**Kick-off: standard-size analog hobby servo**

Our model-building customers want a low-priced position servo for steering, throttle and control surfaces. We build it on our own lines with our own tooling, 200,000 a year. It is a cheap product, so cost weighs heavily. Processes and suppliers are open.

**Performance, at 6 V**
- 0.64 N m at stall, and 60 degrees in 0.11 s.
- Working load is a third of stall, for seconds at a time. At stall, a 20 mm horn pulls sideways on the shaft with 32 N.
- Free play at the shaft is no more than 1.5 degrees.

**Control and supply**
- The receiver supplies 4.8 to 6 V and no more than 2.5 A.
- Pulses of 0.9 to 2.1 ms at 50 Hz, with neutral at 1.5 ms, must give at least 45 degrees each way.
- If control fails, the shaft must still not turn without limit.
- The lead is at least 150 mm long. Its three-way plug has 2.54 mm pitch, for 0.64 mm square pins.

**What it fits**
- The bay opening is 41.2 x 20.5 mm. Four mounting points lie on 49.5 x 9.6 mm, with rubber grommets in 4.5 mm holes.
- There is 32 mm of room below the mounting face and 20 mm above it, without the horn.
- Horns have the standard 25-tooth spline, 5.9 mm across, and an M3 screw.
- Mass is no more than 55 g.

**Use and service**
- Models run on dusty ground and vibrate. Grit must stay out of the works. The servo is never immersed.
- Hobbyists strip gears. They must be able to open the servo with an ordinary screwdriver, change a gear and close it again.

## Design

**What the shaft has to carry**

The torque sets nearly everything. 0.64 N m on a 20 mm horn is 32 N of side pull, at the very top of the shaft. A brushed motor that fits the 20 mm width, 15.5 mm across and 17.8 mm long, gives 4.6 mN m at stall and 18,000 rpm. About 4.4 mN m is left behind the drive electronics. If four greased meshes pass 75%, I need 0.64 / (0.0044 x 0.75) = 194 : 1. At that ratio 18,000 rpm becomes about 93 rpm, or 60 degrees in 0.11 s. Torque and running speed agree, with nothing to spare on either.

**Fitting 195 : 1 into a 20 mm width**

Three meshes would need 5.8 : 1 each. At module 0.5, a 10-tooth pinion then wants a 58-tooth last wheel, 29 mm across, and the room between the walls is about 17 mm. So I take four meshes: 10:51, 9:36, 9:27 and 10:32, which make 195.8 : 1. The output wheel is 16.6 mm over its tips and clears the walls by just over 0.2 mm.

Four meshes in a row don't fit either. Their centre distances add up to 37.8 mm before I count the end gears. I fold the train between two 1.5 mm pins, 9.05 mm apart. The first and third gears share the centre pin, and the second turns on a short pin beside it.

The motor stands upright at the far end, so every mesh is a plain spur mesh. Lying down, it would need an angled mesh. Upright, its axis comes within 0.15 mm of the short pin's, and the pin can't stand where the motor pinion turns. A small tower on the gear deck bridges the pinion and carries the pin. The second gear becomes a bell that hangs over this tower.

**Which teeth can be plastic**

The third gear takes 0.22 N m at stall. On its 6.75 mm pitch radius that is 33 N, over teeth 2.8 mm wide at module 0.5. With a tooth-form factor of about 3, the root stress is 33 / (2.8 x 0.5) x 3 = 71 MPa. Glass-filled nylon breaks at about 110 MPa, so the first and second gears can be PA6-GF30, moulded to size. At a third of stall it is 24 MPa; a life test on warm gears must show that they last.

The last mesh carries 0.64 N m / 8 mm = 80 N. On 4 mm teeth that makes 80 / (4 x 0.5) x 3 = 120 MPa, and nylon would strip. The third gear and the output gear are therefore sintered steel. Pressing forms the output gear's teeth, spline, stop stud and drive slot in one go, which suits this volume. Its bearing seats, neck and thread are cut afterwards. The motor pinion is module 0.3, turned and hobbed from brass and pressed onto the shaft.

Pinions are shifted out by 0.4 module and wheels in by the same, which thickens the small teeth. The three meshes with nylon teeth stand 0.05 mm further apart than theory, for moulding scatter and moisture.

**Holding the shaft straight**

A plain upper bush would survive the pressure, but its wear would turn into play at the horn. I use two miniature ball bearings. The upper one, 6 x 10 x 3 and sealed, sits in the top cover. The lower one, 5 x 9 x 2.5, sits inside the output wheel, on a spigot of the deck, and takes up no height of its own. It sees about 77 N from the teeth and up to 25 N from the horn, against a static rating of 169 N. The upper one, though larger, sees only about 57 N from the horn and 8 N from the teeth. Outer rings are pressed in; inner rings slide on, so no press goes through the balls.

The neck under the spline is 5.1 mm round a 3 mm thread. 0.64 N m twists it with 16 x 640 x 5.1 / (π x (5.1⁴ - 3⁴)) = 28 MPa.

**Knowing the angle, and stopping**

A potentiometer on the third gear would see 3.2 times the output's travel, beyond a one-turn track. I put it under the deck on the output axis. Its shaft comes up through the spigot, and a split blade springs into a tapered slot in the output gear, so the coupling has no play and still lifts apart.

A stud on the output wheel meets two blocks in the top cover at 95 degrees each way. At stall it presses with 0.64 / 0.0057 = 112 N. Even if the roof alone held a block, its 4 x 3 mm root would see 112 x 4.35 / 6 = 81 MPa, against about 110.

**A case that loads from both sides**

Motor and potentiometer hang under the deck, and the gears stand on it. A two-piece case would need a loose deck plate, and its position would add to the gear-centre errors. I mould the deck into a middle case that is open at both ends and close it with two covers. All three are PA6-GF30 with 1.1 mm walls and draft. Four 2 x 30 mm screws from below pass through the middle case and cut about 4.5 mm of thread in the top cover. The same screws squeeze a TPE boot onto the flat lead.

The control board is FR4, 35 x 17 x 0.8 mm, and lies across the bottom with its components facing down. The motor's tags solder straight into it. A peg in the deck keys the motor, because reversed polarity would drive the loop away from its target. Three looped wires join the potentiometer to the board, long enough to solder outside the case.

**Order of assembly**

1. The first gear slides under the tower's boss, and then both pins go in.
2. Potentiometer, motor and wired board follow from below.
3. The second gear, output gear and third gear go on from above, greased, and then the top cover.
4. Neutral is trimmed before the bottom cover closes.

For a gear change, four cross-recess screws free both covers. The third gear then lifts off, and after it the output and second gears. The first gear is trapped by its pin and the tower, so a hobbyist can't easily change it.

**Check against the brief**

- *Torque:* to be tested. 0.0044 x 195.8 x 0.75 = 0.646 N m, which leaves no margin if the train passes less than 75%.
- *Speed:* missed. At free speed it takes 60 / 551 = 0.109 s, and starting and stopping come on top. The motor needs a faster winding with the same torque, which draws more current; the board's cap is sure to pass only 2.23 A, and if that isn't enough, will the buyer count running speed only?
- *Supply:* missed as drawn, and met by calculation once the board has its cap. At stall the motor takes 2 A. Reversed at full speed, it would draw nearly twice that for a moment and break the receiver's 2.5 A limit, so the board must cap the motor at 2.35 A, within 5%. That is 2.47 A at most, and 2.23 A at least, which leaves the stall torque whole. Reversals are slower for it.
- *Travel:* met by calculation. 0.6 ms x 90 degrees per ms gives 54 degrees each way, 41 short of the stops. The board's gain is still to be tested.
- *Control failure:* met at stall, since the stops limit travel. A run into them at full speed is to be tested. A servo that stalls against them turns 12 W into heat and has no cut-out. It could burn someone or start a fire, so the board must throttle an overloaded motor, but not switch it off, or a control surface would go limp in flight. The danger stands until a heating test has set the delay and a current that the motor can hold.
- *Duty:* to be tested. A third of stall is about 0.67 A, and 0.67² x 3 ohms = 1.3 W in the winding, more when pulsed. That is fine for seconds. Held for minutes, it could overheat the motor.
- *Side pull:* the bearings carry it. The plastic pedestal under the lower one should give about 0.06 mm at stall, to be tested.
- *Free play:* the last mesh gives 0.06 / 8 = 0.43 degrees. With the other meshes and the pin clearances I estimate just under 1 degree, to be tested.
- *Bay:* met. The case is 40.7 x 20 mm, which leaves 0.25 mm a side. The boot stands out 5.7 mm, so the servo goes in tilted, boot first; thick mounting plates need a trial.
- *Height:* met, 28.4 of 32 mm below the mounting face and 17.3 of 20 mm above.
- *Mounting points, horn and plug:* met, to the given sizes. The lead is 165 mm long.
- *Mass:* not shown. The budget is 42 g; the two steel gears and the lead may bring it to 50 g or more. That is too near 55 g for a guess, so all pieces and the board's parts must be added up.
- *Grit:* to be tested. The seams close face to face, with lips behind parts of them, and the boot closes the lead's exit; a dust test must show that the moulded seams lie flat enough. A 0.6 mm ring stays open round the neck, and grit would fall from it through an open bearing into the gears. The upper bearing is therefore a sealed one, though it is 0.5 mm wider and lifts roof and shaft by as much. Its seals rub on the inner ring, and the shaft, 5.99 mm in a 6 mm bore, leaves only 0.01 mm beside it. The seals add cost, and friction that the torque test must count.
- *Vibration:* to be tested. Thread locker holds the motor screws, but a shaking test has to prove the case screws and the motor's solder joints.
- *Gear change:* met for three gears, since the spare output gear is supplied with its lower bearing pressed in; missed for the first gear and the motor pinion. The centre pin must slide out by hand to free the first gear, which adds play and needs a trial. Will the buyer leave the pressed-on pinion to a workshop?
- *Cost:* not costed. Tooling, bought parts and assembly must be priced for 200,000 a year before release.

Two more points stay open. The steel gears aren't hardened, so their flanks will wear sooner under constant heavy load; a wear test must settle whether they need hardening. And a heavy mass that swings freely on the horn may keep the simple analog loop hunting, which needs a test.

**Not yet quick or cool**

The changes to motor and centre pin aren't in the model that follows, nor are the parts for the board's cap and throttle. All of these hold up its release, and so does the heating test for the throttle; the motor pinion waits for the buyer.

design.py (build123d, millimetres) builds the pieces and their assembly, and ends with product, the parts list, where each made piece names the folder of its shop programs. Its other words: bodies: what moves as one, the first standing still; joins: how the copies of a body hold; joints: a tree, each at 0 in the pose drawn; stops: copies that meet at the end of a range; couples: gears, screws, belts and cables; cables: drawn only; order: each copy with the way it comes from, and how far; show: about six seconds of the product at work; yearly: how many are made in a year; spec: the ratings, loads, sizes and flows of such a product; drives: what moves each axis; tools: tool points with their payload. Part 1 of 2:

FILE: design.py
"""Standard-size analog hobby servo: 0.64 N m and 0.11 s for 60 degrees at 6 V."""

import functools
import math

from build123d import *


# ---- Case, outside. It is widest at the lower seam; the lead leaves at -x.
CASE_L, CASE_W, CORNER_R = 40.7, 20.0, 1.2
LOWER_SEAM, UPPER_SEAM, ROOF = 4.4, 26.5, 39.9
SEAM_BREAK, ROOF_EDGE_R, BASE_EDGE_R = 0.15, 0.6, 1.0
DRAFT, MIDDLE_DRAFT, BOTTOM_DRAFT, SHUT_DRAFT = 1.0, 0.6, 2.0, 3.0
LEDGE = 35.9  # the flat corners at the motor end
FACET_X, FACET_SKEW, FACET_SLOPE, FACET_R = 16.3, 28, 42, 2.5  # FACET_X: where its crest would cross the middle
RAMP_X0, RAMP_X1, RAMP_W, RAMP_LEAN = 10.0, 19.5, 5.8, 32
GATE_MARK_X, GATE_MARK_D, GATE_MARK_PIP, GATE_MARK_DEPTH = 7.1, 2.2, 1.0, 0.2
BOSS_H, BOSS_FOOT_R, BOSS_WAIST_R, BOSS_TOP_R = 1.9, 8.4, 7.4, 6.6  # the drop round the shaft
BOSS_NARROWING, BOSS_EDGE_R, BOSS_ROLL_X, BOSS_TIP_X = 16, 1.0, -14.5, -19.1
TAB_SPAN, TAB_W, TAB_Z, TAB_T, TAB_R, TAB_BLEND_R, TAB_EDGE_R = 54.8, 18.5, 28.4, 2.5, 0.6, 0.6, 0.3
MOUNT_X, MOUNT_Y, MOUNT_D, MOUNT_SLOT = 49.5, 9.6, 4.5, 2.6  # standard servo bay, holes for rubber grommets
TAB_RIB_SPAN, TAB_RIB_W, TAB_RIB_H, TAB_RIB_R = 48.0, 1.8, 0.9, 0.35
SCREW_X, SCREW_Y, NOTCH_R, NOTCH_H = 36.4, 15.8, 1.9, 1.5
SCREW_D, SCREW_HEAD_D, SCREW_HEAD_H = 2.0, 3.5, 1.4

# ---- Output shaft
OUTPUT_X, SHAFT_TOP, SHAFT_HOLE_D = -9.9, 45.7, 6.3
SPLINE_D, SPLINE_TEETH, SPLINE_L, SPLINE_BREAK = 5.9, 25, 3.3, 0.25  # the 25-tooth spline of standard servo horns
SPLINE_ROOT_D, SPLINE_TIP, SPLINE_GROOVE, NECK_D = 5.35, 0.12, 90, 5.1  # V grooves of 90 degrees between narrow tips
HORN_THREAD, HORN_PITCH = 3.0, 0.5  # M3
HORN_THREAD_L, HORN_DRILL_L = 6.0, 7.6

# ---- Boot and lead; a section is width, height, corner radius
LEAD_Z, WIRE_D = 2.9, 1.25
BOOT_L, COLLAR_L, COLLAR_EDGE_R = 5.7, 1.5, 0.25
BOOT_TIP, BOOT_ROOT, BOOT_COLLAR = (5.0, 2.5, 0.6), (6.3, 3.1, 0.6), (7.0, 3.8, 0.7)
BOOT_NOTCH, BOOT_SQUEEZE, NECK_L, FLANGE_L = (5.4, 2 * (LOWER_SEAM - LEAD_Z), 0.5), 0.3, 1.2, 1.0  # the closed case squeezes the neck onto the lead
BOOT_NECK, BOOT_FLANGE = (BOOT_NOTCH[0], BOOT_NOTCH[1] + BOOT_SQUEEZE, 0.5), (7.4, BOOT_NOTCH[1] + BOOT_SQUEEZE, 0.5)
LEAD_STRAIGHT_X, LOOP_X, LOOP_Y, LOOP_R, PLUG_X, PLUG_Y = -58, -112, 4, 12, -80, 6  # 165 from case to plug, laid in a loop
PLUG_L, PLUG_W, PLUG_H, PLUG_PITCH, PLUG_KEY, PLUG_NOSE = 14.0, 7.9, 2.7, 2.54, 0.6, 1.0  # JR-type receiver plug
CONTACT_L, CONTACT_W, CONTACT_PIN = 11.0, 1.6, 0.64  # for square header pins

# ---- Gear train, 195.8 : 1. A mesh is module, pinion teeth, wheel teeth, backlash
MESH_1 = (0.3, 10, 51, 0.05)
MESH_2, MESH_3, MESH_4 = (0.4, 9, 36, 0.04), (0.5, 9, 27, 0.04), (0.5, 10, 32, 0.06)
PRESSURE_ANGLE, SHIFT = 20, 0.4  # pinions are shifted out, wheels in
SPREAD = 0.05  # the meshes with nylon teeth stand this much further apart, for moulding scatter and moisture
CENTRE_X = OUTPUT_X + MESH_4[0] * (MESH_4[1] + MESH_4[2]) / 2
SHORT_X = CENTRE_X + MESH_2[0] * (MESH_2[1] + MESH_2[2]) / 2 + SPREAD
MOTOR_X = CENTRE_X + MESH_1[0] * (MESH_1[1] + MESH_1[2]) / 2 + SPREAD
FACE_1, FACE_2, FACE_3, FACE_4 = 1.2, 1.8, 2.8, 4.0  # the wheels' widths
DECK, DECK_T, THRUST_H, END_PLAY, GEAR_GAP, FLOAT = 25.5, 1.4, 0.6, 0.05, 0.35, 0.15  # FLOAT: what the closed case leaves gears, bearings and board
FIRST_Z = DECK + THRUST_H + END_PLAY
SECOND_Z = FIRST_Z + FACE_1 + GEAR_GAP
THIRD_Z = SECOND_Z + FACE_2 + GEAR_GAP
OUTPUT_Z = THIRD_Z + 0.1
THIRD_WHEEL_Z = OUTPUT_Z + FACE_4 + GEAR_GAP
GEARS_TOP = THIRD_WHEEL_Z + FACE_3
PIN_D, PIN_TOP, CENTRE_PIN_L, SHORT_PIN_L, PIN_BOSS_D = 1.5, 38.8, 15, 10, 4.0
NYLON_BORE, STEEL_BORE, BORE_MOUTH_D, GEAR_WALL, HUB_D, HUB_H = 1.54, 1.52, 1.9, 1.2, 2.8, 0.2  # nylon bores are moulded to size, the steel one is reamed
PIN_PRESS, STEEL_PRESS, PLASTIC_PRESS = 0.005, 0.006, 0.03  # interference of the gear pins, and of outer rings in steel and in the cover
JOURNAL_PLAY, SPIGOT_PLAY = 0.01, 0.02  # both inner rings slide on, so that no press goes through the balls
BELL_D, BELL_TOP = 8.0, 32.7  # the second gear's hollow
GATE_RECESS_D, GATE_RECESS_DEPTH = 10.4, 0.5  # in the bell's mouth; it sinks what is left of the gates
PINION_Z, PINION_L, PINION_PRESS, PINION_LEAD_IN = DECK + 0.1, 2.0, 0.02, 0.1  # a press fit like H7/s6 on the motor's h6 shaft
UPPER_BEARING, UPPER_BEARING_Z = (6.0, 10.0, 3.0), 37.85  # MR106-2RS, sealed against grit: bore, outside, width
LOWER_BEARING = (5.0, 9.0, 2.5)  # MR95: 169 N static, against 100 N from teeth and horn at stall
SHOULDER_D, SHOULDER_Z, RELIEF, SEAT_RELIEF, LEAD_IN = 6.5, UPPER_BEARING_Z - FLOAT, 0.3, 0.15, 0.3
SLOT_W, SLOT_L, SLOT_DEPTH, PUNCH_DRAFT = 1.88, 4.5, 2.0, 5  # drive slot at its mouth; it closes in on the potentiometer's blade
STOP_D, STOP_H, STOP_R, TRAVEL = 2.4, 2.0, 5.7, 95  # stud on the output wheel
STOP_LUG_T, STOP_LUG_Y, STOP_LUG_WALL, STOP_LUG_GAP, STOP_CORE_D = 3.0, 5.0, 1.0, 0.5, 1.2  # the blocks stand outside the upper bearing's lead-in

# ---- Case, inside
WALL, RIB_T, POST_R, ROOM_R, ROOT_R = 1.1, 0.9, 2.15, 0.35, 0.3
LIP_T, LIP_H, LIP_PLAY, LIP_GAP = 1.1, 0.8, 0.05, 5.2
SCREW_L, SCREW_PITCH, SCREW_HOLE, PILOT_D, PILOT_L = 30, 0.7, 2.1, 1.75, 8.0
TOWER_D, TOWER_BOSS_D, TOWER_CEILING, TOWER_CLEAR = 7.2, 4.3, 28.0, 0.15
FIRST_LIFT, FIRST_SLIDE = 0.45, 4.7  # the first gear comes in over the wall, and slides under the tower's boss
CRADLE_H, CRADLE_X, RIB_X, RIB_REACH = 9.0, 4.5, 13.2, 1.1
PEDESTAL_D, PEDESTAL_TOP_D, PEDESTAL_ROOT_R = 6.1, 5.9, 0.5
GUSSET_T, GUSSET_REACH, GUSSET_SLOPE = 1.0, 8.3, 27

# ---- Motor, potentiometer and board
MOTOR_D, MOTOR_L, MOTOR_CAP_L, MOTOR_SHAFT_D = 15.5, 17.8, 2.0, 1.5
MOTOR_BOSS_D, MOTOR_BOSS_H, MOTOR_REAR_D, MOTOR_REAR_HOLE = 5.0, 1.2, 4.0, 4.4
MOTOR_SCREW_D, MOTOR_SCREW_L, MOTOR_SCREW_Y, MOTOR_SCREW_HOLE, MOTOR_THREAD_L = 1.6, 3, 10.6, 1.8, 2.2
MOTOR_KEY_X, MOTOR_KEY_D, MOTOR_KEY_H, MOTOR_KEY_HOLE = 5.2, 1.3, 1.7, 1.5  # a peg of the deck in a hole of the front face: the plus tag can only lie at +y
MOTOR_TAG_Y, MOTOR_TAG_W, MOTOR_TAG_T, MOTOR_TAG_L, MOTOR_TAG_HOLE = 11.0, 1.2, 0.3, 2.4, 1.5
POT_D, POT_H, POT_BUSH_D, POT_BUSH_H, POT_SHAFT_D = 12.0, 5.3, 4.0, 0.7, 3.0
POT_BLADE_T, POT_SLIT_W, POT_SLIT_L = 1.7, 0.4, 2.6  # the slot bends each prong in by 0.04, with 2 N: no play, and it lifts off freely
POT_EAR_R, POT_EAR_ANGLE, POT_EAR_T, POT_EAR_W, POT_SCREW_L, POT_POCKET_H = 8.3, 35, 0.8, 4.0, 5, 2.0
POT_TAG_X, POT_TAG_PITCH, POT_TAG_L, POT_WIRE_D = -5.0, 2.5, 2.5, 0.8
SLACK_X, SLACK_BEND, SLACK_STEP = -4.0, 2.5, 1.25
BOARD_L, BOARD_W, BOARD_T, BOARD_Z, BOARD_CLIP = 35.0, 17.0, 0.8, LOWER_SEAM + LIP_H, 3.3
LEAD_PAD_X, LEAD_PAD_PITCH, LEAD_HOLE = -11.5, 2.3, 0.9
POT_PAD_X, POT_PAD_Y, POT_PAD_PITCH, POT_HOLE = -9.0, 6.4, 2.0, 0.7
DECK_UNDER = DECK - DECK_T
POT_EAR = Vector(POT_EAR_R, 0).rotate(Axis.Z, POT_EAR_ANGLE)
LEAD_PADS = [(LEAD_PAD_X, k * LEAD_PAD_PITCH) for k in (1, 0, -1)]  # ground, supply, signal
POT_PADS = [(POT_PAD_X - k * POT_PAD_PITCH, POT_PAD_Y) for k in range(3)]  # terminals 1 to 3: +3V3, wiper, foot
MOTOR_PADS = [(MOTOR_X, k * MOTOR_TAG_Y / 2) for k in (1, -1)]  # plus, minus

UP = (Align.CENTER, Align.CENTER, Align.MIN)
DOWN = (Align.CENTER, Align.CENTER, Align.MAX)
ABOVE, BELOW = [0, 0, 1], [0, 0, -1]


# ======== Outlines that several pieces share

def slope(angle):
    return math.tan(math.radians(angle))


def level(z):
    return Plane.XY.offset(z)


def disc(z, d, x=0.0, y=0.0):
    with BuildSketch(level(z)) as plan:
        with Locations((x, y)):
            Circle(d / 2)
    return plan.sketch


def inset_at(z):
    """How far the case's outer wall has drawn in from the lower seam at height z."""
    if z < LOWER_SEAM:
        return (LOWER_SEAM - z) * slope(BOTTOM_DRAFT)
    return (min(z, UPPER_SEAM) - LOWER_SEAM) * slope(MIDDLE_DRAFT) + max(z - UPPER_SEAM, 0) * slope(DRAFT)


def case_plan(z, inset=0.0):
    """The case's outline at height z, or a line that runs inset inside it."""
    inset += inset_at(z)
    with BuildSketch(level(z)) as plan:
        RectangleRounded(CASE_L - 2 * inset, CASE_W - 2 * inset, max(CORNER_R - inset, ROOM_R))
    return plan.sketch


def corner_plan(z, r):
    """Four corner fields that reach r past the case screws."""
    with BuildSketch(level(z)) as plan:
        with GridLocations(SCREW_X + 2 * r, SCREW_Y + 2 * r, 2, 2):
            RectangleRounded(4 * r, 4 * r, r)
    return plan.sketch


def room_plan(z, post_r=POST_R):
    """The inside of the walls at height z, between the four screw posts."""
    inset = WALL + inset_at(z)
    with BuildSketch(level(z)) as plan:
        Rectangle(CASE_L - 2 * inset, CASE_W - 2 * inset)
        add(corner_plan(0, post_r), mode=Mode.SUBTRACT)
        at_wall = [v for v in plan.vertices() if min(CASE_L / 2 - abs(v.X), CASE_W / 2 - abs(v.Y)) < inset + 0.01]
        fillet(at_wall, ROOM_R)
    return plan.sketch


def room_plans(mouth, floor, draft):
    """A hollow's outlines at its mouth and its floor: the posts thicken toward the floor."""
    return [room_plan(mouth), room_plan(floor, POST_R + abs(floor - mouth) * slope(draft))]


def lip_plan(z, play, gap):
    """The lips that locate a seam, play inside the walls, between the posts; gap is a rectangle (x, length, width) kept free."""
    inset = WALL + inset_at(z)
    with BuildSketch(level(z)) as plan:
        Rectangle(CASE_L - 2 * (inset + play), CASE_W - 2 * (inset + play))
        Rectangle(CASE_L - 2 * (inset + LIP_T), CASE_W - 2 * (inset + LIP_T), mode=Mode.SUBTRACT)
        with GridLocations(SCREW_X, SCREW_Y, 2, 2):
            Rectangle(LIP_GAP, LIP_GAP, mode=Mode.SUBTRACT)
        with Locations((gap[0], 0)):
            Rectangle(*gap[1:], mode=Mode.SUBTRACT)
    return plan.sketch


def screw_plan(z, d):
    with BuildSketch(level(z)) as plan:
        with GridLocations(SCREW_X, SCREW_Y, 2, 2):
            Circle(d / 2)
    return plan.sketch


def board_ribs(z):
    """Four ribs on the long walls; the board lies against them when it is soldered to the motor."""
    inner = CASE_W / 2 - WALL - inset_at(z)
    with BuildSketch(level(z)) as plan:
        with GridLocations(2 * RIB_X, 2 * inner - RIB_REACH + WALL / 4, 2, 2):
            Rectangle(RIB_T, RIB_REACH + WALL / 4)
    return plan.sketch


def tooth_plan(z, module, count, shift, backlash=0.0, start=0.0):
    """Involute teeth with round roots; the first tooth points to the angle start."""
    a, pitch = math.radians(PRESSURE_ANGLE), module * count / 2
    base, root = pitch * math.cos(a), pitch - module * (1.25 - shift)
    tip, foot = pitch + module * (1 + shift), max(base, root + 0.4 * module)
    involute = lambda t: math.tan(t) - t
    half = lambda r: math.degrees((math.pi / 2 + 2 * shift * math.tan(a) - backlash / module) / count + involute(a) - involute(math.acos(base / r)))
    point = lambda r, turn: Vector(r, 0).rotate(Axis.Z, turn)
    flank, step = (foot, 0.6 * foot + 0.4 * tip, tip), 360 / count
    arcs = []
    for turn in (start + k * step for k in range(count)):
        rising, falling = [point(r, turn - half(r)) for r in flank], [point(r, turn + half(r)) for r in flank[::-1]]
        arcs += [rising, (rising[-1], point(tip, turn), falling[0]), falling, (falling[-1], point(root, turn + step / 2), point(foot, turn + step - half(foot)))]
    with BuildSketch(level(z)) as plan:
        add(Face(Wire([Edge.make_three_point_arc(*arc) for arc in arcs])))
    return plan.sketch


def wheel_plan(z, mesh, toward):
    """A mesh's wheel, with a tooth toward its pinion. It carries all the backlash."""
    return tooth_plan(z, mesh[0], mesh[2], -SHIFT, mesh[3], toward)


def pinion_plan(z, mesh, toward):
    """A mesh's pinion, with a gap toward its wheel."""
    return tooth_plan(z, mesh[0], mesh[1], SHIFT, start=toward + 180 / mesh[1])


def wheel_d(mesh):
    return mesh[0] * (mesh[2] + 2 - 2 * SHIFT)


def pinion_d(mesh):
    return mesh[0] * (mesh[1] + 2 + 2 * SHIFT)


# ======== Top cover

def drop_plan(z, r):
    """A circle round the output whose tangents close in toward the lead end."""
    a = math.radians(BOSS_NARROWING)
    touch = Vector(OUTPUT_X - r * math.sin(a), r * math.cos(a))
    tail = Vector(-CASE_L / 2, touch.Y - (touch.X + CASE_L / 2) * math.tan(a))
    with BuildSketch(level(z)) as plan:
        with BuildLine():
            ThreePointArc(touch, (OUTPUT_X + r, 0), (touch.X, -touch.Y))
            Polyline(touch, tail, (tail.X, -tail.Y), (touch.X, -touch.Y))
        make_face()
    return plan.sketch


def facet_cutter(side, depth=0.0):
    """What one slanted facet and its corner ledge take off the roof, or off a face that lies depth under it."""
    way = Vector(1, 0).rotate(Axis.Z, side * FACET_SKEW)
    start = Vector(FACET_X, 0, ROOF - depth) - way * depth * slope(FACET_SLOPE / 2)
    fall = ROOF - LEDGE
    run = fall / slope(FACET_SLOPE)
    with BuildPart() as cutter:
        with BuildSketch(Plane(start, way, way.cross(Vector(0, 0, 1)))):
            Polygon((-run, fall), (run, -fall), (CASE_W, -fall), (CASE_W, fall), align=None)
        extrude(amount=CASE_W, both=True)
    return cutter.part


def ramp_cutter(depth=0.0):
    """The sunk ramp between the two facets."""
    fall, run = ROOF - LEDGE, RAMP_X1 - RAMP_X0
    half, flare = RAMP_W / 2 + depth / 2, 2 * fall * slope(RAMP_LEAN)
    with BuildPart() as cutter:
        for x, z in ((RAMP_X0 - run / 4, ROOF + fall / 4), (RAMP_X1, LEDGE), (CASE_L / 2 + 1, LEDGE)):
            with BuildSketch(Plane.YZ.offset(x - depth / 4)):
                with Locations((0, z - depth)):
                    Polygon((-half, 0), (half, 0), (half + flare, 2 * fall), (-half - flare, 2 * fall), align=None)
        loft(ruled=True)
    return cutter.part


def shaft_boss():
    """The low drop on the roof: a hollow flank, a round edge, and a top that rolls down toward the lead end."""
    top, sunk = ROOF + BOSS_H, ROOF - BOSS_H / 5
    with BuildPart() as boss:
        loft([drop_plan(ROOF - BOSS_H / 20, BOSS_FOOT_R), drop_plan(ROOF + BOSS_H / 3, BOSS_WAIST_R), drop_plan(top, BOSS_TOP_R)])
        fillet(boss.faces().sort_by(Axis.Z)[-1].edges().sort_by(Axis.X)[1:], BOSS_EDGE_R)
        with BuildSketch(Plane.XZ):
            with BuildLine():
                roll = TangentArc((BOSS_ROLL_X, top + 0.02), (BOSS_TIP_X - 0.5, sunk), tangent=(-1, 0))
                Polyline(roll @ 1, (-CASE_L, sunk), (-CASE_L, SHAFT_TOP), (BOSS_ROLL_X, SHAFT_TOP), roll @ 0)
            make_face()
        extrude(amount=CASE_W, both=True, mode=Mode.SUBTRACT)
    return boss.part


def gear_room():
    """The hollow of the top cover, one wall inside its skin."""
    with BuildPart() as room:
        loft(room_plans(UPPER_SEAM, ROOF - WALL, DRAFT), ruled=True)
        fillet(room.edges().group_by(Axis.Z)[-1], ROOT_R)
        add([facet_cutter(1, WALL), facet_cutter(-1, WALL), ramp_cutter(WALL)], mode=Mode.SUBTRACT)
    return room.part


@functools.cache
def make_top_cover():
    ceiling, seat_top = ROOF - WALL, UPPER_BEARING_Z + UPPER_BEARING[2]
    with BuildPart() as cover:
        # roof with its two facets, the ramp between them, and the drop round the shaft
        extrude(case_plan(UPPER_SEAM), amount=ROOF - UPPER_SEAM, taper=DRAFT)
        add([facet_cutter(1), facet_cutter(-1)], mode=Mode.SUBTRACT)
        fillet([e for e in cover.faces().sort_by(Axis.Z)[-1].edges() if e.center().X > RAMP_X0], FACET_R)
        add(ramp_cutter(), mode=Mode.SUBTRACT)
        walls = [f for f in cover.faces() if f.bounding_box().min.Z < TAB_Z < f.bounding_box().max.Z]
        fillet([e for f in walls for e in f.edges() if e.bounding_box().min.Z > TAB_Z and e.center().Z > LEDGE + 0.1], ROOF_EDGE_R)
        add(shaft_boss())
        with BuildSketch(level(ROOF)):
            with Locations((GATE_MARK_X, 0)):
                Circle(GATE_MARK_D / 2)
                Circle(GATE_MARK_PIP / 2, mode=Mode.SUBTRACT)
        extrude(amount=-GATE_MARK_DEPTH, mode=Mode.SUBTRACT)
        # mounting tabs, each with two slotted holes, a rib and a blend into the wall
        with BuildPart() as tabs:
            with BuildSketch(level(TAB_Z)):
                RectangleRounded(TAB_SPAN, TAB_W, TAB_R)
                with GridLocations(MOUNT_X, MOUNT_Y, 2, 2):
                    Circle(MOUNT_D / 2, mode=Mode.SUBTRACT)
                with GridLocations(MOUNT_X + MOUNT_D, MOUNT_Y, 2, 2):
                    Rectangle(MOUNT_D, MOUNT_SLOT, mode=Mode.SUBTRACT)
            extrude(amount=TAB_T)
            fillet(tabs.edges().group_by(Axis.Z)[-1], TAB_EDGE_R)
        with BuildPart() as rib:
            with BuildSketch(level(TAB_Z + TAB_T)):
                RectangleRounded(TAB_RIB_SPAN, TAB_RIB_W, TAB_R)
            extrude(amount=TAB_RIB_H, taper=DRAFT)
            fillet(rib.edges().group_by(Axis.Z)[-1], TAB_RIB_R)
        with BuildSketch(Plane.XZ):
            wall_x = CASE_L / 2 - inset_at(TAB_Z + TAB_T + TAB_BLEND_R) - 0.01
            with Locations((0, TAB_Z + TAB_T - TAB_BLEND_R / 10)):
                Rectangle(2 * (wall_x + TAB_BLEND_R), TAB_BLEND_R, align=(Align.CENTER, Align.MIN))
                with Locations((0, TAB_BLEND_R)), GridLocations(2 * (wall_x + TAB_BLEND_R), 0, 2, 1):
                    Circle(TAB_BLEND_R, mode=Mode.SUBTRACT)
        extrude(amount=CASE_W / 2 - CORNER_R, both=True)
        # hollow, and pilot holes for the case screws
        add(gear_room(), mode=Mode.SUBTRACT)
        extrude(screw_plan(UPPER_SEAM, PILOT_D), amount=PILOT_L, taper=MIDDLE_DRAFT, mode=Mode.SUBTRACT)
        extrude(screw_plan(UPPER_SEAM, SCREW_HOLE), amount=LEAD_IN, taper=45, mode=Mode.SUBTRACT)
        # two cored blocks that the output wheel's stud meets
        stop_x = OUTPUT_X + STOP_R * math.sin(math.radians(TRAVEL - 90)) + STOP_D / 2
        lug_z, lug_w = OUTPUT_Z + FACE_4 + STOP_LUG_GAP, CASE_W / 2 - inset_at(ROOF) - WALL / 2 - STOP_LUG_Y
        lugs = [(stop_x + STOP_LUG_T / 2, side * (STOP_LUG_Y + lug_w / 2)) for side in (1, -1)]
        with BuildSketch(level(lug_z)):
            with Locations(*lugs):
                RectangleRounded(STOP_LUG_T, lug_w, ROOT_R)
        extrude(amount=ceiling + WALL / 4 - lug_z, taper=-MIDDLE_DRAFT)
        with BuildSketch(level(lug_z)):
            with Locations(*lugs):
                Circle(STOP_CORE_D / 2)
        extrude(amount=ceiling - STOP_LUG_WALL - lug_z, taper=MIDDLE_DRAFT, mode=Mode.SUBTRACT)
        # seat of the upper bearing, whose shoulder meets the outer ring only
        extrude(disc(ceiling, UPPER_BEARING[1] + 2 * WALL, OUTPUT_X), amount=UPPER_BEARING_Z - ceiling, taper=DRAFT)
        with BuildSketch(Plane.XZ):
            with Locations((OUTPUT_X, 0)):
                r, mouth = (UPPER_BEARING[1] - PLASTIC_PRESS) / 2, UPPER_BEARING_Z
                Polygon((0, mouth), (r + LEAD_IN, mouth), (r, mouth + LEAD_IN), (r, seat_top), (r - 0.6, seat_top), (r - 0.8, seat_top + SEAT_RELIEF),
                        (SHAFT_HOLE_D / 2, seat_top + SEAT_RELIEF), (SHAFT_HOLE_D / 2, SHAFT_TOP), (0, SHAFT_TOP), align=None)
        revolve(axis=Axis((OUTPUT_X, 0, 0), (0, 0, 1)), mode=Mode.SUBTRACT)
        # sockets for the gear pins; their faces hold the gears down
        face_z = GEARS_TOP + FLOAT
        for x in (CENTRE_X, SHORT_X):
            extrude(disc(face_z, PIN_BOSS_D - 0.4, x), amount=ceiling + WALL / 8 - face_z, taper=-DRAFT)
            extrude(disc(face_z, PIN_D + 0.02, x), amount=PIN_TOP + 2 * END_PLAY - face_z, mode=Mode.SUBTRACT)
            extrude(disc(face_z, PIN_D + 2 * LEAD_IN, x), amount=LEAD_IN, taper=45, mode=Mode.SUBTRACT)
    return cover.part


# ======== Middle case

def pinion_hollow():
    """The motor's centring hole in the deck, and the room of its pinion under the tower's roof."""
    with BuildPart() as hollow:
        extrude(disc(DECK_UNDER, MOTOR_BOSS_D + 0.05, MOTOR_X), amount=DECK_T)
        extrude(disc(DECK, MOTOR_BOSS_D + 0.05, MOTOR_X), amount=TOWER_CEILING - DECK, taper=SHUT_DRAFT)
    return hollow.part


def beside_pedestal(x):
    """The room beside a drafted face of the pedestal, x from the output's axis, with a round foot."""
    height = OUTPUT_Z - DECK
    with BuildSketch(Plane.XZ) as room:
        with Locations((OUTPUT_X, DECK)):
            Polygon((x, 0), (PEDESTAL_D, 0), (PEDESTAL_D, height), (x - height * slope(MIDDLE_DRAFT), height), align=None)
        fillet(room.vertices().group_by(Axis.Y)[0].sort_by(Axis.X)[0], PEDESTAL_ROOT_R)
    return room.sketch


def bearing_pedestal():
    """It carries the lower bearing, and has a flat that the first gear passes. Three gussets fall from its shoulder into the lips of the walls."""
    axis = Axis((OUTPUT_X, 0, 0), (0, 0, 1))
    with BuildPart() as pedestal:
        extrude(disc(DECK, PEDESTAL_D + 4 * PEDESTAL_ROOT_R, OUTPUT_X), amount=OUTPUT_Z - DECK)
        revolve(beside_pedestal(PEDESTAL_D / 2), axis, mode=Mode.SUBTRACT)
        extrude(beside_pedestal(LOWER_BEARING[0] / 2 + END_PLAY), amount=PEDESTAL_D, both=True, mode=Mode.SUBTRACT)
        with BuildSketch(level(DECK)):
            with Locations((OUTPUT_X, 0)):
                Rectangle(GUSSET_T, 2 * GUSSET_REACH)
                Rectangle(GUSSET_REACH, GUSSET_T, align=(Align.MAX, Align.CENTER))
        extrude(amount=OUTPUT_Z - DECK, taper=MIDDLE_DRAFT)
        with BuildSketch(Plane.XZ):
            with Locations((OUTPUT_X + PEDESTAL_TOP_D / 2, OUTPUT_Z)):
                Polygon((0, 0), (GUSSET_REACH, -GUSSET_REACH * slope(GUSSET_SLOPE)), (GUSSET_REACH, 0), align=None)
        revolve(axis=axis, mode=Mode.SUBTRACT)
    return pedestal.part


@functools.cache
def make_middle_case():
    lower_bearing_top = OUTPUT_Z + LOWER_BEARING[2]
    with BuildPart() as case:
        extrude(case_plan(LOWER_SEAM), amount=UPPER_SEAM - LOWER_SEAM, taper=MIDDLE_DRAFT)
        chamfer(case.edges().group_by(Axis.Z)[-1], SEAM_BREAK)
        # hollow from both ends to the gear deck; lips for the top cover; screw holes
        with BuildPart(mode=Mode.SUBTRACT) as room:
            loft(room_plans(LOWER_SEAM, DECK_UNDER, MIDDLE_DRAFT), ruled=True)
            fillet(room.edges().group_by(Axis.Z)[-1], ROOT_R)
        extrude(room_plan(UPPER_SEAM), amount=DECK - UPPER_SEAM, mode=Mode.SUBTRACT)
        beside_gear = (CENTRE_X, wheel_d(MESH_1), CASE_W)
        extrude(lip_plan(UPPER_SEAM, -WALL / 4, beside_gear), amount=DECK - UPPER_SEAM)
        extrude(lip_plan(UPPER_SEAM, LIP_PLAY, beside_gear), amount=LIP_H, taper=SHUT_DRAFT)
        extrude(screw_plan(UPPER_SEAM, SCREW_HOLE), amount=LOWER_SEAM - UPPER_SEAM, taper=-MIDDLE_DRAFT, mode=Mode.SUBTRACT)
        # tower that bridges the motor pinion, open toward the first gear; the short pin's boss stands whole on it
        with BuildSketch(level(DECK)):
            with Locations((SHORT_X, 0)):
                Circle(TOWER_D / 2)
            with Locations((CENTRE_X, 0)):
                Rectangle(wheel_d(MESH_1) + 2 * TOWER_CLEAR, CASE_W, mode=Mode.SUBTRACT)
        extrude(amount=TOWER_CEILING + WALL - DECK, taper=DRAFT)
        extrude(disc(TOWER_CEILING, TOWER_BOSS_D, SHORT_X), amount=BELL_TOP - END_PLAY - TOWER_CEILING, taper=DRAFT)
        # pedestal of the lower bearing, and its spigot with a lead-in
        add(bearing_pedestal())
        with BuildPart() as spigot:
            extrude(disc(OUTPUT_Z, LOWER_BEARING[0] - SPIGOT_PLAY, OUTPUT_X), amount=LOWER_BEARING[2])
            chamfer(spigot.edges().group_by(Axis.Z)[-1], LEAD_IN)
        extrude(disc(DECK, PIN_BOSS_D, CENTRE_X), amount=THRUST_H)
        # under the deck: boss of the centre pin, the motor's cradle and key, the potentiometer's pocket and post
        with BuildPart():
            cradle_d = MOTOR_D + 0.1
            extrude(disc(DECK_UNDER, cradle_d + 2 * WALL, MOTOR_X), amount=-CRADLE_H, taper=MIDDLE_DRAFT)
            with BuildSketch(level(DECK_UNDER)):
                with Locations((CRADLE_X, 0)):
                    Rectangle(CASE_L, CASE_L, align=(Align.MIN, Align.CENTER))
            extrude(amount=-CRADLE_H, mode=Mode.SUBTRACT)
            with BuildSketch(level(DECK_UNDER)):
                with Locations((CRADLE_X, 0)):
                    Rectangle(WALL, CASE_W - WALL - 2 * inset_at(DECK))
            extrude(amount=-CRADLE_H, taper=MIDDLE_DRAFT)
            extrude(disc(DECK_UNDER, PIN_BOSS_D, CENTRE_X), amount=PIN_TOP - CENTRE_PIN_L - WALL - DECK_UNDER, taper=DRAFT)
            with BuildPart(mode=Mode.SUBTRACT) as pocket:
                extrude(disc(DECK_UNDER, cradle_d, MOTOR_X), amount=-CRADLE_H, taper=-MIDDLE_DRAFT)
                fillet(pocket.edges().group_by(Axis.Z)[-1], 2 * ROOT_R)
        with BuildPart() as key:
            extrude(disc(DECK_UNDER, MOTOR_KEY_D, MOTOR_X + MOTOR_KEY_X), amount=-MOTOR_KEY_H)
            chamfer(key.edges().group_by(Axis.Z)[0], LEAD_IN)
        with BuildPart():
            extrude(disc(DECK_UNDER, POT_D + 0.1 + 2 * RIB_T, OUTPUT_X), amount=-POT_POCKET_H, taper=DRAFT)
            extrude(disc(DECK_UNDER, POT_EAR_W, OUTPUT_X + POT_EAR.X, POT_EAR.Y), amount=POT_EAR_T - POT_H, taper=DRAFT)
            extrude(disc(DECK_UNDER, POT_D + 0.1, OUTPUT_X), amount=-POT_POCKET_H, taper=-DRAFT, mode=Mode.SUBTRACT)
        extrude(board_ribs(BOARD_Z + BOARD_T), amount=DECK_UNDER + WALL / 4 - BOARD_Z - BOARD_T, taper=-MIDDLE_DRAFT)
        # holes through and into the deck
        add(pinion_hollow(), mode=Mode.SUBTRACT)
        for side in (1, -1):
            extrude(disc(DECK_UNDER, MOTOR_SCREW_HOLE, MOTOR_X, side * MOTOR_SCREW_Y / 2), amount=DECK_T, mode=Mode.SUBTRACT)
        extrude(disc(DECK_UNDER, POT_BUSH_D + 0.05, OUTPUT_X), amount=POT_BUSH_H + END_PLAY, mode=Mode.SUBTRACT)
        extrude(disc(lower_bearing_top, POT_SHAFT_D + 0.25, OUTPUT_X), amount=DECK_UNDER - lower_bearing_top, taper=-MIDDLE_DRAFT, mode=Mode.SUBTRACT)
        extrude(disc(DECK_UNDER - POT_H + POT_EAR_T, PILOT_D, OUTPUT_X + POT_EAR.X, POT_EAR.Y), amount=POT_SCREW_L, taper=MIDDLE_DRAFT, mode=Mode.SUBTRACT)
        for x, length, mouth in ((CENTRE_X, CENTRE_PIN_L, DECK + THRUST_H), (SHORT_X, SHORT_PIN_L, BELL_TOP - END_PLAY)):
            extrude(disc(mouth, PIN_D - PIN_PRESS, x), amount=PIN_TOP - length - mouth, mode=Mode.SUBTRACT)
            extrude(disc(mouth, PIN_D + LEAD_IN, x), amount=-LEAD_IN, taper=30, mode=Mode.SUBTRACT)
    return case.part


# ======== Bottom cover

@functools.cache
def make_bottom_cover():
    with BuildPart() as cover:
        extrude(case_plan(LOWER_SEAM), amount=-LOWER_SEAM, taper=BOTTOM_DRAFT)
        chamfer(cover.edges().group_by(Axis.Z)[-1], SEAM_BREAK)
        fillet(cover.edges().group_by(Axis.Z)[0], BASE_EDGE_R)
        extrude(corner_plan(0, NOTCH_R), amount=NOTCH_H, mode=Mode.SUBTRACT)
        # hollow, with wider posts over the notches; screw holes; lips, which also keep the board up
        with BuildPart(mode=Mode.SUBTRACT) as room:
            loft(room_plans(LOWER_SEAM, WALL, BOTTOM_DRAFT), ruled=True)
            fillet(room.edges().group_by(Axis.Z)[0], ROOT_R)
            extrude(corner_plan(0, NOTCH_R + RIB_T), amount=NOTCH_H + RIB_T, mode=Mode.SUBTRACT)
        beside_boot = (-CASE_L / 2, CASE_L / 4, BOOT_FLANGE[0] + 2 * LEAD_IN)
        extrude(lip_plan(LOWER_SEAM, -WALL / 4, beside_boot), amount=WALL - LOWER_SEAM, taper=-DRAFT)
        extrude(lip_plan(LOWER_SEAM, LIP_PLAY, beside_boot), amount=BOARD_Z - FLOAT - LOWER_SEAM, taper=SHUT_DRAFT)
        extrude(screw_plan(LOWER_SEAM, SCREW_HOLE + 0.1), amount=-LOWER_SEAM, taper=MIDDLE_DRAFT, mode=Mode.SUBTRACT)
        # notch for the boot's neck, with a lead-in that the collar hides
        with BuildSketch(Plane.YZ.offset(-CASE_L / 2)):
            with Locations((0, LOWER_SEAM)):
                RectangleRounded(BOOT_NOTCH[0], 2 * BOOT_NOTCH[1], BOOT_NOTCH[2])
                Trapezoid(BOOT_NOTCH[0] + 4 * LEAD_IN, 2 * LEAD_IN, 45, rotation=180)
        extrude(amount=2 * WALL, mode=Mode.SUBTRACT)
    return cover.part


# ======== Gears, each from the underside of its lowest teeth

@functools.cache
def make_first_gear():
    """Its hub carries the third gear, and keeps the pinion's teeth under the output wheel's."""
    height = THIRD_Z - END_PLAY - FIRST_Z
    with BuildPart() as gear:
        extrude(wheel_plan(0, MESH_1, 0), amount=FACE_1)
        extrude(pinion_plan(0, MESH_2, 0), amount=height - HUB_H)
        extrude(disc(0, HUB_D), amount=height)
        extrude(disc(0, NYLON_BORE), amount=height, mode=Mode.SUBTRACT)
        extrude(disc(height, BORE_MOUTH_D), amount=-LEAD_IN, taper=30, mode=Mode.SUBTRACT)
    return gear.part


@functools.cache
def make_second_gear():
    """A bell that hangs over the tower: the wheel is its rim, the pinion stands on its top."""
    hollow, height = BELL_TOP - SECOND_Z, GEARS_TOP - SECOND_Z
    with BuildPart() as gear:
        extrude(wheel_plan(0, MESH_2, 180), amount=FACE_2)
        extrude(disc(FACE_2, BELL_D + 2 * GEAR_WALL), amount=hollow + GEAR_WALL - FACE_2, taper=DRAFT)
        fillet(gear.edges().group_by(Axis.Z)[-1], GEAR_WALL / 2)
        extrude(pinion_plan(hollow + GEAR_WALL, MESH_3, 180), amount=height - hollow - GEAR_WALL)
        with BuildPart(mode=Mode.SUBTRACT) as room:
            extrude(disc(0, BELL_D), amount=hollow, taper=DRAFT)
            fillet(room.edges().group_by(Axis.Z)[-1], GEAR_WALL / 3)
        extrude(disc(0, NYLON_BORE), amount=height, mode=Mode.SUBTRACT)
        extrude(disc(hollow, BORE_MOUTH_D), amount=LEAD_IN, taper=30, mode=Mode.SUBTRACT)
        with BuildPart(mode=Mode.SUBTRACT) as recess:
            extrude(disc(0, GATE_RECESS_D), amount=GATE_RECESS_DEPTH, taper=SHUT_DRAFT)
            fillet(recess.edges().group_by(Axis.Z)[-1], GATE_RECESS_DEPTH / 2)
    return gear.part


@functools.cache
def make_third_gear():
    """Steel, since its pinion drives the output with 80 N at stall; its pores hold oil for the bore."""
    height = GEARS_TOP - THIRD_Z
    with BuildPart() as gear:
        extrude(pinion_plan(0, MESH_4, 180), amount=height - FACE_3)
        extrude(wheel_plan(height - FACE_3, MESH_3, 0), amount=FACE_3)
        extrude(disc(0, STEEL_BORE), amount=height, mode=Mode.SUBTRACT)
        extrude(disc(0, BORE_MOUTH_D), amount=LEAD_IN, taper=45, mode=Mode.SUBTRACT)
    return gear.part


def spline_plan(z):
    """Straight-sided teeth with a flat tip and a flat root."""
    step = 360 / SPLINE_TEETH
    tip = Vector(SPLINE_D / 2, 0).rotate(Axis.Z, math.degrees(SPLINE_TIP / SPLINE_D - math.pi / SPLINE_TEETH))
    root = Vector(SPLINE_ROOT_D / 2, tip.Y + (tip.X - SPLINE_ROOT_D / 2) * slope(SPLINE_GROOVE / 2))
    groove = (tip, root, Vector(root.X, -root.Y), Vector(tip.X, -tip.Y))
    with BuildSketch(level(z)) as plan:
        Polygon(*[corner.rotate(Axis.Z, (k + 0.5) * step) for k in range(SPLINE_TEETH) for corner in groove], align=None)
    return plan.sketch


def stop_stud():
    with BuildPart() as stud:
        extrude(disc(FACE_4, STOP_D, -STOP_R), amount=STOP_H, taper=PUNCH_DRAFT)
    return stud.part


def drive_hollow():
    """Over the lower bearing: the relief for its inner ring, and the drive slot with its lead-in."""
    mouth = LOWER_BEARING[2] + RELIEF
    with BuildPart() as hollow:
        extrude(disc(0, SHOULDER_D), amount=mouth)
        with BuildSketch(level(mouth)):
            SlotOverall(SLOT_L, SLOT_W)
        extrude(amount=SLOT_DEPTH, taper=PUNCH_DRAFT)
        with BuildSketch(level(mouth)):
            SlotOverall(SLOT_L + 2 * LEAD_IN, SLOT_W + 2 * LEAD_IN)
        extrude(amount=2 * LEAD_IN, taper=45)
    return hollow.part


@functools.cache
def make_output_gear():
    top, seat = SHAFT_TOP - OUTPUT_Z, SHOULDER_Z - OUTPUT_Z
    with BuildPart() as gear:
        # wheel with its stop stud; shoulder and journal of the upper bearing
        extrude(wheel_plan(0, MESH_4, 0), amount=FACE_4)
        add(stop_stud())
        extrude(disc(FACE_4, SHOULDER_D), amount=seat - FACE_4)
        extrude(disc(seat, UPPER_BEARING[0] - JOURNAL_PLAY), amount=UPPER_BEARING[2] + FLOAT)
        chamfer(gear.edges().group_by(Axis.Z)[-1], SPLINE_BREAK)
        # neck and spline
        extrude(disc(seat, NECK_D), amount=top - SPLINE_L - seat)
        extrude(spline_plan(top), amount=-SPLINE_L)
        with BuildSketch(Plane.XZ):
            with Locations((SPLINE_D / 2 - SPLINE_BREAK, top)):
                Polygon((0, 0), (1, -1), (1, 0), align=None)
        revolve(axis=Axis.Z, mode=Mode.SUBTRACT)
        # tapped hole for the horn screw
        extrude(disc(top, HORN_THREAD), amount=-HORN_THREAD_L, mode=Mode.SUBTRACT)
        extrude(disc(top, HORN_THREAD - HORN_PITCH), amount=-HORN_DRILL_L, mode=Mode.SUBTRACT)
        with Locations((0, 0, top - HORN_DRILL_L)):
            Cone(0, (HORN_THREAD - HORN_PITCH) / 2, 0.3 * (HORN_THREAD - HORN_PITCH), align=DOWN, mode=Mode.SUBTRACT)
        extrude(disc(top, HORN_THREAD + 2 * SPLINE_BREAK), amount=-2 * SPLINE_BREAK, taper=45, mode=Mode.SUBTRACT)
        # underside: seat of the lower bearing, and the slot that drives the potentiometer
        extrude(disc(0, LOWER_BEARING[1] - STEEL_PRESS), amount=LOWER_BEARING[2], mode=Mode.SUBTRACT)
        extrude(disc(0, LOWER_BEARING[1] + 2 * LEAD_IN), amount=2 * LEAD_IN, taper=45, mode=Mode.SUBTRACT)
        add(drive_hollow(), mode=Mode.SUBTRACT)
    return gear.part


@functools.cache
def make_motor_pinion():
    with BuildPart() as pinion:
        extrude(tooth_plan(0, MESH_1[0], MESH_1[1], SHIFT), amount=PINION_L)
        extrude(disc(0, MOTOR_SHAFT_D - PINION_PRESS), amount=PINION_L, mode=Mode.SUBTRACT)
        extrude(disc(0, MOTOR_SHAFT_D + 2 * PINION_LEAD_IN), amount=2 * PINION_LEAD_IN, taper=45, mode=Mode.SUBTRACT)
    return pinion.part


# ======== Boot, from the case's outer wall on the lead's centre line

def lead_passage():
    """It grips the flat lead, and has a funnel at the flange for threading it."""
    end = NECK_L + FLANGE_L
    with BuildPart() as passage:
        with BuildSketch(Plane.YZ.offset(-BOOT_L)):
            SlotCenterToCenter(2 * WIRE_D, WIRE_D)
        extrude(amount=BOOT_L + end)
        with BuildSketch(Plane.YZ.offset(end)):
            SlotCenterToCenter(2 * WIRE_D, WIRE_D + 2 * LEAD_IN)
        extrude(amount=-FLANGE_L, taper=25)
    return passage.part


@functools.cache
def make_boot():
    with BuildPart() as boot:
        for x, section in ((-BOOT_L, BOOT_TIP), (-COLLAR_L, BOOT_ROOT)):
            with BuildSketch(Plane.YZ.offset(x)):
                RectangleRounded(*section)
        loft()
        for x, length, section in ((-COLLAR_L, COLLAR_L, BOOT_COLLAR), (0, NECK_L, BOOT_NECK), (NECK_L, FLANGE_L, BOOT_FLANGE)):
            with BuildSketch(Plane.YZ.offset(x)):
                RectangleRounded(*section)
            extrude(amount=length)
        fillet(boot.faces().filter_by(Plane.YZ).sort_by(Axis.X)[1].outer_wire().edges(), COLLAR_EDGE_R)
        add(lead_passage(), mode=Mode.SUBTRACT)
    return boot.part



def make_motor():
    """Can, brush cap and tags; the front face lies on z = 0. With plus on the tag at +y the shaft turns anticlockwise, seen from its end."""
    with BuildPart() as motor:
        Cylinder(MOTOR_D / 2, MOTOR_L - MOTOR_CAP_L, align=DOWN)
        fillet(motor.edges().group_by(Axis.Z)[-1], 0.7)
        Cylinder(MOTOR_D / 2 - 0.4, MOTOR_L, align=DOWN)
        Cylinder(MOTOR_BOSS_D / 2, MOTOR_BOSS_H, align=UP)
        chamfer(motor.edges().group_by(Axis.Z)[-1], LEAD_IN)
        with Locations((0, 0, -MOTOR_L)):
            Cylinder(MOTOR_REAR_D / 2, MOTOR_BOSS_H, align=DOWN)
            with GridLocations(0, MOTOR_TAG_Y, 1, 2):
                Box(MOTOR_TAG_W, MOTOR_TAG_T, MOTOR_TAG_L, align=DOWN)
        with GridLocations(0, MOTOR_SCREW_Y, 1, 2):
            Cylinder(MOTOR_SCREW_D / 2, MOTOR_THREAD_L, align=DOWN, mode=Mode.SUBTRACT)
        extrude(disc(0, MOTOR_KEY_HOLE, MOTOR_KEY_X), amount=-MOTOR_THREAD_L, mode=Mode.SUBTRACT)
        extrude(disc(-MOTOR_L, MOTOR_SHAFT_D + 0.04), amount=MOTOR_L + MOTOR_BOSS_H, mode=Mode.SUBTRACT)
    return motor.part


def make_motor_shaft():
    with BuildPart() as shaft:
        extrude(disc(END_PLAY - MOTOR_L, MOTOR_SHAFT_D), amount=MOTOR_L - END_PLAY + PINION_Z + PINION_L - DECK_UNDER)
        chamfer(shaft.edges().group_by(Axis.Z)[-1], 0.15)
    return shaft.part


def make_potentiometer():
    """Body with centring bush, screw ear and three tags; the front face lies on z = 0. Terminal 1, the anticlockwise end seen from the shaft, is the tag at +y."""
    with BuildPart() as pot:
        Cylinder(POT_D / 2, POT_H, align=DOWN)
        chamfer(pot.edges().group_by(Axis.Z)[-1], LEAD_IN)
        Cylinder(POT_BUSH_D / 2, POT_BUSH_H, align=UP)
        with BuildSketch(level(-POT_H)):
            SlotCenterPoint(POT_EAR * 0.75, POT_EAR, POT_EAR_W)
            with Locations(POT_EAR):
                Circle(SCREW_HOLE / 2, mode=Mode.SUBTRACT)
        extrude(amount=POT_EAR_T)
        with Locations((POT_TAG_X, 0, -POT_H)):
            with GridLocations(0, POT_TAG_PITCH, 1, 3):
                Box(0.3, 1.0, POT_TAG_L, align=DOWN)
        extrude(disc(WALL - POT_H, POT_SHAFT_D + 0.04), amount=POT_H, mode=Mode.SUBTRACT)
    return pot.part


def make_potentiometer_shaft():
    """It ends in a split blade, whose two prongs spring into the output gear's slot."""
    blade_z = OUTPUT_Z + LOWER_BEARING[2] - DECK_UNDER
    with BuildPart() as shaft:
        extrude(disc(WALL + END_PLAY - POT_H, POT_SHAFT_D), amount=blade_z + POT_H - WALL - END_PLAY)
        with BuildSketch(level(blade_z)):
            Circle(POT_SHAFT_D / 2)
            Rectangle(POT_SHAFT_D, POT_BLADE_T, mode=Mode.INTERSECT)
        extrude(amount=SLOT_DEPTH)
        chamfer(shaft.edges().group_by(Axis.Z)[-1].filter_by(GeomType.LINE), 0.2)
        with Locations((0, 0, blade_z + SLOT_DEPTH)):
            Box(POT_SHAFT_D, POT_SLIT_W, POT_SLIT_L, align=DOWN, mode=Mode.SUBTRACT)
    return shaft.part


def make_bearing_ring(size, outer):
    bore, outside, width = size
    split = bore + (outside - bore) / 4
    with BuildPart() as ring:
        Cylinder((outside if outer else split) / 2, width, align=UP)
        Cylinder((split + 0.04 if outer else bore) / 2, width, align=UP, mode=Mode.SUBTRACT)
        chamfer([e for e in ring.edges().filter_by(GeomType.CIRCLE) if abs(2 * e.radius - split) > 0.1], 0.15)
        if outer:
            for z in (0, width - 0.15):
                extrude(disc(z, outside - (outside - bore) / 4), amount=0.15, mode=Mode.SUBTRACT)
    return ring.part


def make_dowel_pin(d, length):
    """Hardened pin; the lead chamfer is at z = 0."""
    with BuildPart() as pin:
        Cylinder(d / 2, length, align=UP)
        chamfer(pin.edges().group_by(Axis.Z)[0], 0.1 * d)
        fillet(pin.edges().group_by(Axis.Z)[-1], 0.08 * d)
    return pin.part


def make_pan_screw(d, length, head_d, head_h):
    """Pan head with a cross recess; the head bears on z = 0."""
    with BuildPart() as screw:
        Cylinder(head_d / 2, head_h, align=UP)
        fillet(screw.edges().group_by(Axis.Z)[-1], 0.4 * head_h)
        Cylinder(d / 2, length, align=DOWN)
        chamfer(screw.edges().group_by(Axis.Z)[0], d / 8)
        for plane in (Plane.XZ, Plane.YZ):
            with BuildSketch(plane):
                with Locations((0, 0.6 * head_h)):
                    Trapezoid(0.6 * head_d, 0.8 * head_h, 55, rotation=180)
            extrude(amount=d / 9, both=True, mode=Mode.SUBTRACT)
    return screw.part


def make_plug():
    """Three-way housing along +x from its wire end; two bevelled edges key it."""
    with BuildPart() as plug:
        Box(PLUG_L, PLUG_W, PLUG_H, align=(Align.MIN, Align.CENTER, Align.CENTER))
        chamfer(plug.edges().filter_by(Axis.X).group_by(Axis.Z)[0], PLUG_KEY)
        with GridLocations(0, PLUG_PITCH, 1, 3):
            Box(PLUG_L - PLUG_NOSE, CONTACT_W, CONTACT_W, align=(Align.MIN, Align.CENTER, Align.CENTER), mode=Mode.SUBTRACT)
            Box(PLUG_L, 1.0, 1.0, align=(Align.MIN, Align.CENTER, Align.CENTER), mode=Mode.SUBTRACT)
        with Locations((0.6 * PLUG_L, 0, 0)):
            with GridLocations(0, PLUG_PITCH, 1, 3):
                Box(2.0, CONTACT_W - 0.2, PLUG_H, align=UP, mode=Mode.SUBTRACT)  # latch windows
    return plug.part


def make_plug_contact():
    with BuildPart() as contact:
        Box(CONTACT_L, CONTACT_W, CONTACT_W, align=(Align.MAX, Align.CENTER, Align.CENTER))
        Box(CONTACT_L / 2, CONTACT_PIN, CONTACT_PIN, align=(Align.MAX, Align.CENTER, Align.CENTER), mode=Mode.SUBTRACT)
    return contact.part


# ======== Control board, parts side up; it is fitted parts side down

def board_outline():
    x, y = BOARD_L / 2, BOARD_W / 2
    quarter = [(x, y - BOARD_CLIP - 0.4), (x - BOARD_CLIP, y)]
    half = quarter + [(-u, v) for u, v in quarter[::-1]]
    return half + [(-u, -v) for u, v in half]


@functools.cache
def make_control_board():
    with BuildPart() as board:
        with BuildSketch():
            Polygon(*board_outline(), align=None)
            for places, d in (([(MOTOR_X, 0)], MOTOR_REAR_HOLE), (MOTOR_PADS, MOTOR_TAG_HOLE), (LEAD_PADS, LEAD_HOLE), (POT_PADS, POT_HOLE)):
                with Locations(*[(x, -y) for x, y in places]):
                    Circle(d / 2, mode=Mode.SUBTRACT)
        extrude(amount=BOARD_T)
    return board.part


# ======== Wires

def lead_wire(way, finish):
    """One core of the flat lead, from its pad under the board through the boot to its contact in the plug."""
    y, wall_x, floor, at_plug = way * WIRE_D, -CASE_L / 2, WIRE_D / 2, PLUG_Y - way * PLUG_PITCH
    out, back = [-1, 0, 0], [1, 0, 0]
    return {"d": WIRE_D, "finish": finish, "through": [
        ["case", [LEAD_PAD_X, way * LEAD_PAD_PITCH, BOARD_Z - WIRE_D / 3], [-1, 0, -0.5]],
        ["case", [wall_x + WALL + FLANGE_L, y, LEAD_Z], out],
        ["case", [wall_x - BOOT_L, y, LEAD_Z], out],
        ["case", [LEAD_STRAIGHT_X, y, LEAD_Z], out],
        ["case", [LOOP_X, LOOP_Y - LOOP_R + y, floor], out],
        ["case", [LOOP_X - LOOP_R + y, LOOP_Y, floor], [0, 1, 0]],
        ["case", [LOOP_X, LOOP_Y + LOOP_R - y, floor], back],
        ["case", [PLUG_X - PLUG_W, PLUG_Y - y, PLUG_H / 2], back],
        ["case", [PLUG_X, at_plug, PLUG_H / 2], back],
        ["case", [PLUG_X + PLUG_L - PLUG_NOSE - CONTACT_L, at_plug, PLUG_H / 2], back]]}

def pot_wire(k, finish):
    """The wire from terminal k + 1 of the potentiometer to its pad, in a loop that lets the board be soldered outside the case."""
    x, y, z = OUTPUT_X + POT_TAG_X, (1 - k) * POT_TAG_PITCH, DECK_UNDER - POT_H - POT_TAG_L
    pad, fall = Vector(*POT_PADS[k], BOARD_Z + BOARD_T), SLACK_BEND + k * SLACK_STEP
    drop = SLACK_BEND + (2 - k) * SLACK_STEP
    out, back = Vector(SLACK_X, y, z - drop), Vector(SLACK_X, pad.Y, pad.Z + fall)
    across = back - out
    way = [((x, y, z), BELOW), ((x + drop, y, out.Z), (1, 0, 0)), (out, (1, 0, 0)),
           (out + across / 2 + Vector(across.length / 2, 0, 0), across.normalized()),
           (back, (-1, 0, 0)), (pad + Vector(fall, 0, fall), (-1, 0, 0)), (pad, BELOW)]
    return {"d": POT_WIRE_D, "finish": finish, "through": [["case", list(at), list(toward)] for at, toward in way]}


if __name__ == "__main__":
    case_screw = make_pan_screw(SCREW_D, SCREW_L, SCREW_HEAD_D, SCREW_HEAD_H)
    motor_screw = make_pan_screw(MOTOR_SCREW_D, MOTOR_SCREW_L, 3.2, 1.3)
    pot_screw = make_pan_screw(SCREW_D, POT_SCREW_L, SCREW_HEAD_D, SCREW_HEAD_H)
    contact = make_plug_contact()
    plug_place = Location((PLUG_X, PLUG_Y, PLUG_H / 2))
    assembly = Compound(children=[
        Location((0, 0, 0)) * make_middle_case(),  # Middle case-1
        Location((0, 0, 0)) * make_top_cover(),  # Top cover-1
        Location((0, 0, 0)) * make_bottom_cover(),  # Bottom cover-1
        *[place * Location((0, 0, NOTCH_H), (180, 0, 0)) * case_screw for place in GridLocations(SCREW_X, SCREW_Y, 2, 2)],  # Case screw
        Location((OUTPUT_X, 0, OUTPUT_Z)) * make_output_gear(),  # Output gear-1
        Location((OUTPUT_X, 0, UPPER_BEARING_Z)) * make_bearing_ring(UPPER_BEARING, False),  # Upper bearing inner ring-1
        Location((OUTPUT_X, 0, UPPER_BEARING_Z)) * make_bearing_ring(UPPER_BEARING, True),  # Upper bearing outer ring-1
        Location((OUTPUT_X, 0, OUTPUT_Z)) * make_bearing_ring(LOWER_BEARING, False),  # Lower bearing inner ring-1
        Location((OUTPUT_X, 0, OUTPUT_Z)) * make_bearing_ring(LOWER_BEARING, True),  # Lower bearing outer ring-1
        Location((CENTRE_X, 0, PIN_TOP - CENTRE_PIN_L)) * make_dowel_pin(PIN_D, CENTRE_PIN_L),  # Centre pin-1
        Location((SHORT_X, 0, PIN_TOP - SHORT_PIN_L)) * make_dowel_pin(PIN_D, SHORT_PIN_L),  # Short pin-1
        Location((CENTRE_X, 0, FIRST_Z)) * make_first_gear(),  # First gear-1
        Location((SHORT_X, 0, SECOND_Z)) * make_second_gear(),  # Second gear-1
        Location((CENTRE_X, 0, THIRD_Z)) * make_third_gear(),  # Third gear-1
        Location((MOTOR_X, 0, DECK_UNDER)) * make_motor(),  # Motor-1
        Location((MOTOR_X, 0, DECK_UNDER)) * make_motor_shaft(),  # Motor shaft-1
        Location((MOTOR_X, 0, PINION_Z), (0, 0, 180 / MESH_1[1])) * make_motor_pinion(),  # Motor pinion-1
        *[Location((MOTOR_X, side * MOTOR_SCREW_Y / 2, DECK)) * motor_screw for side in (1, -1)],  # Motor screw
        Location((OUTPUT_X, 0, DECK_UNDER)) * make_potentiometer(),  # Potentiometer-1
        Location((OUTPUT_X, 0, DECK_UNDER)) * make_potentiometer_shaft(),  # Potentiometer shaft-1
        Location((OUTPUT_X + POT_EAR.X, POT_EAR.Y, DECK_UNDER - POT_H), (180, 0, 0)) * pot_screw,  # Potentiometer screw-1
        Location((0, 0, BOARD_Z + BOARD_T), (180, 0, 0)) * make_control_board(),  # Control board-1
        Location((-CASE_L / 2, 0, LEAD_Z)) * make_boot(),  # Boot-1
        plug_place * make_plug(),  # Plug-1
        *[plug_place * Location((PLUG_L - PLUG_NOSE, way * PLUG_PITCH, 0)) * contact for way in (1, 0, -1)],  # Plug contact
    ])

CASE_PLASTIC = {"material": "PA6-GF30", "finish": "#35343a plastic"}
MOTOR = "brushed DC motor 15.5 x 18, 6 V, 18000 rpm, 4.6 mN m and 2 A at stall, keyed front face"
POTENTIOMETER = "servo potentiometer 12 mm, 5k linear, 220 deg, 3 mm shaft with split blade"
PLUG = "servo plug, JR type, 3 ways at 2.54 mm, 3 A, with crimp contacts"
HARD_STEEL = {"material": "hardened steel, 60 HRC", "finish": "ground steel"}
UPPER = {"bought": "miniature ball bearing MR106-2RS, sealed, 6 x 10 x 3", "material": "bearing steel", "finish": "steel"}
LOWER = {"bought": "miniature ball bearing MR95, open, 5 x 9 x 2.5", "material": "bearing steel", "finish": "steel"}


def forming_thread(length):
    return [{"male": True, "d": SCREW_D, "pitch": -SCREW_PITCH, "from": [0, 0, 0], "to": [0, 0, -length]}]


def spindle(name, x, z):
    return {"name": name, "type": "hinge", "on": "case", "moves": name, "at": [x, 0, z], "axis": ABOVE}


product = {
    "name": "Standard analog hobby servo",
    "yearly": 200000,
    "pieces": {
        "Top cover": {"folder": "top_cover", **CASE_PLASTIC},
        "Middle case": {"folder": "middle_case", **CASE_PLASTIC},
        "Bottom cover": {"folder": "bottom_cover", **CASE_PLASTIC},
        "Output gear": {"folder": "output_gear", "material": "sintered steel", "finish": "blackened steel"},
        "First gear": {"folder": "first_gear", "material": "PA6-GF30", "finish": "#e6e2d2 plastic"},
        "Second gear": {"folder": "second_gear", "material": "PA6-GF30", "finish": "#e6e2d2 plastic"},
        "Third gear": {"folder": "third_gear", "material": "sintered steel", "finish": "oiled steel"},
        "Motor pinion": {"folder": "motor_pinion", "material": "brass C360", "finish": "brass"},
        "Boot": {"folder": "boot", "material": "TPE", "finish": "black rubber"},
        "Control board": {"folder": "control_board", "material": "FR4", "finish": "green plastic"},
        "Motor": {"bought": MOTOR, "material": "steel", "finish": "zinc steel", "grams": 15.7,
                  "threads": [{"male": False, "d": MOTOR_SCREW_D, "pitch": 0.35, "from": [0, y, 0], "to": [0, y, -MOTOR_THREAD_L]} for y in (MOTOR_SCREW_Y / 2, -MOTOR_SCREW_Y / 2)]},
        "Motor shaft": {"bought": MOTOR, "material": "steel", "finish": "steel", "grams": 0.3},
        "Potentiometer": {"bought": POTENTIOMETER, "material": "PBT-GF30", "finish": "#3c6a4a plastic", "grams": 1.4},
        "Potentiometer shaft": {"bought": POTENTIOMETER, "material": "acetal (POM)", "finish": "white plastic", "grams": 0.15},
        "Upper bearing inner ring": {**UPPER, "grams": 0.24},
        "Upper bearing outer ring": {**UPPER, "grams": 0.48},
        "Lower bearing inner ring": {**LOWER, "grams": 0.15},
        "Lower bearing outer ring": {**LOWER, "grams": 0.35},
        "Centre pin": {"bought": "hardened dowel pin 1.5 m6 x 15, steel", **HARD_STEEL, "grams": 0.21},
        "Short pin": {"bought": "hardened dowel pin 1.5 m6 x 10, steel, ISO 8734", **HARD_STEEL, "grams": 0.14},
        "Case screw": {"bought": "thread-forming screw for plastics 2 x 30, pan head, cross recess", "material": "steel", "finish": "nickel", "grams": 0.7, "threads": forming_thread(SCREW_L)},
        "Potentiometer screw": {"bought": "thread-forming screw for plastics 2 x 5, pan head, cross recess", "material": "steel", "finish": "nickel", "grams": 0.17, "threads": forming_thread(POT_SCREW_L)},
        "Motor screw": {"bought": "ISO7045 M1.6x3"},  # set with thread locker
        "Plug": {"bought": PLUG, "material": "PBT-GF30", "finish": "black plastic", "grams": 0.25},
        "Plug contact": {"bought": PLUG, "material": "brass", "finish": "gold", "grams": 0.07},
    },
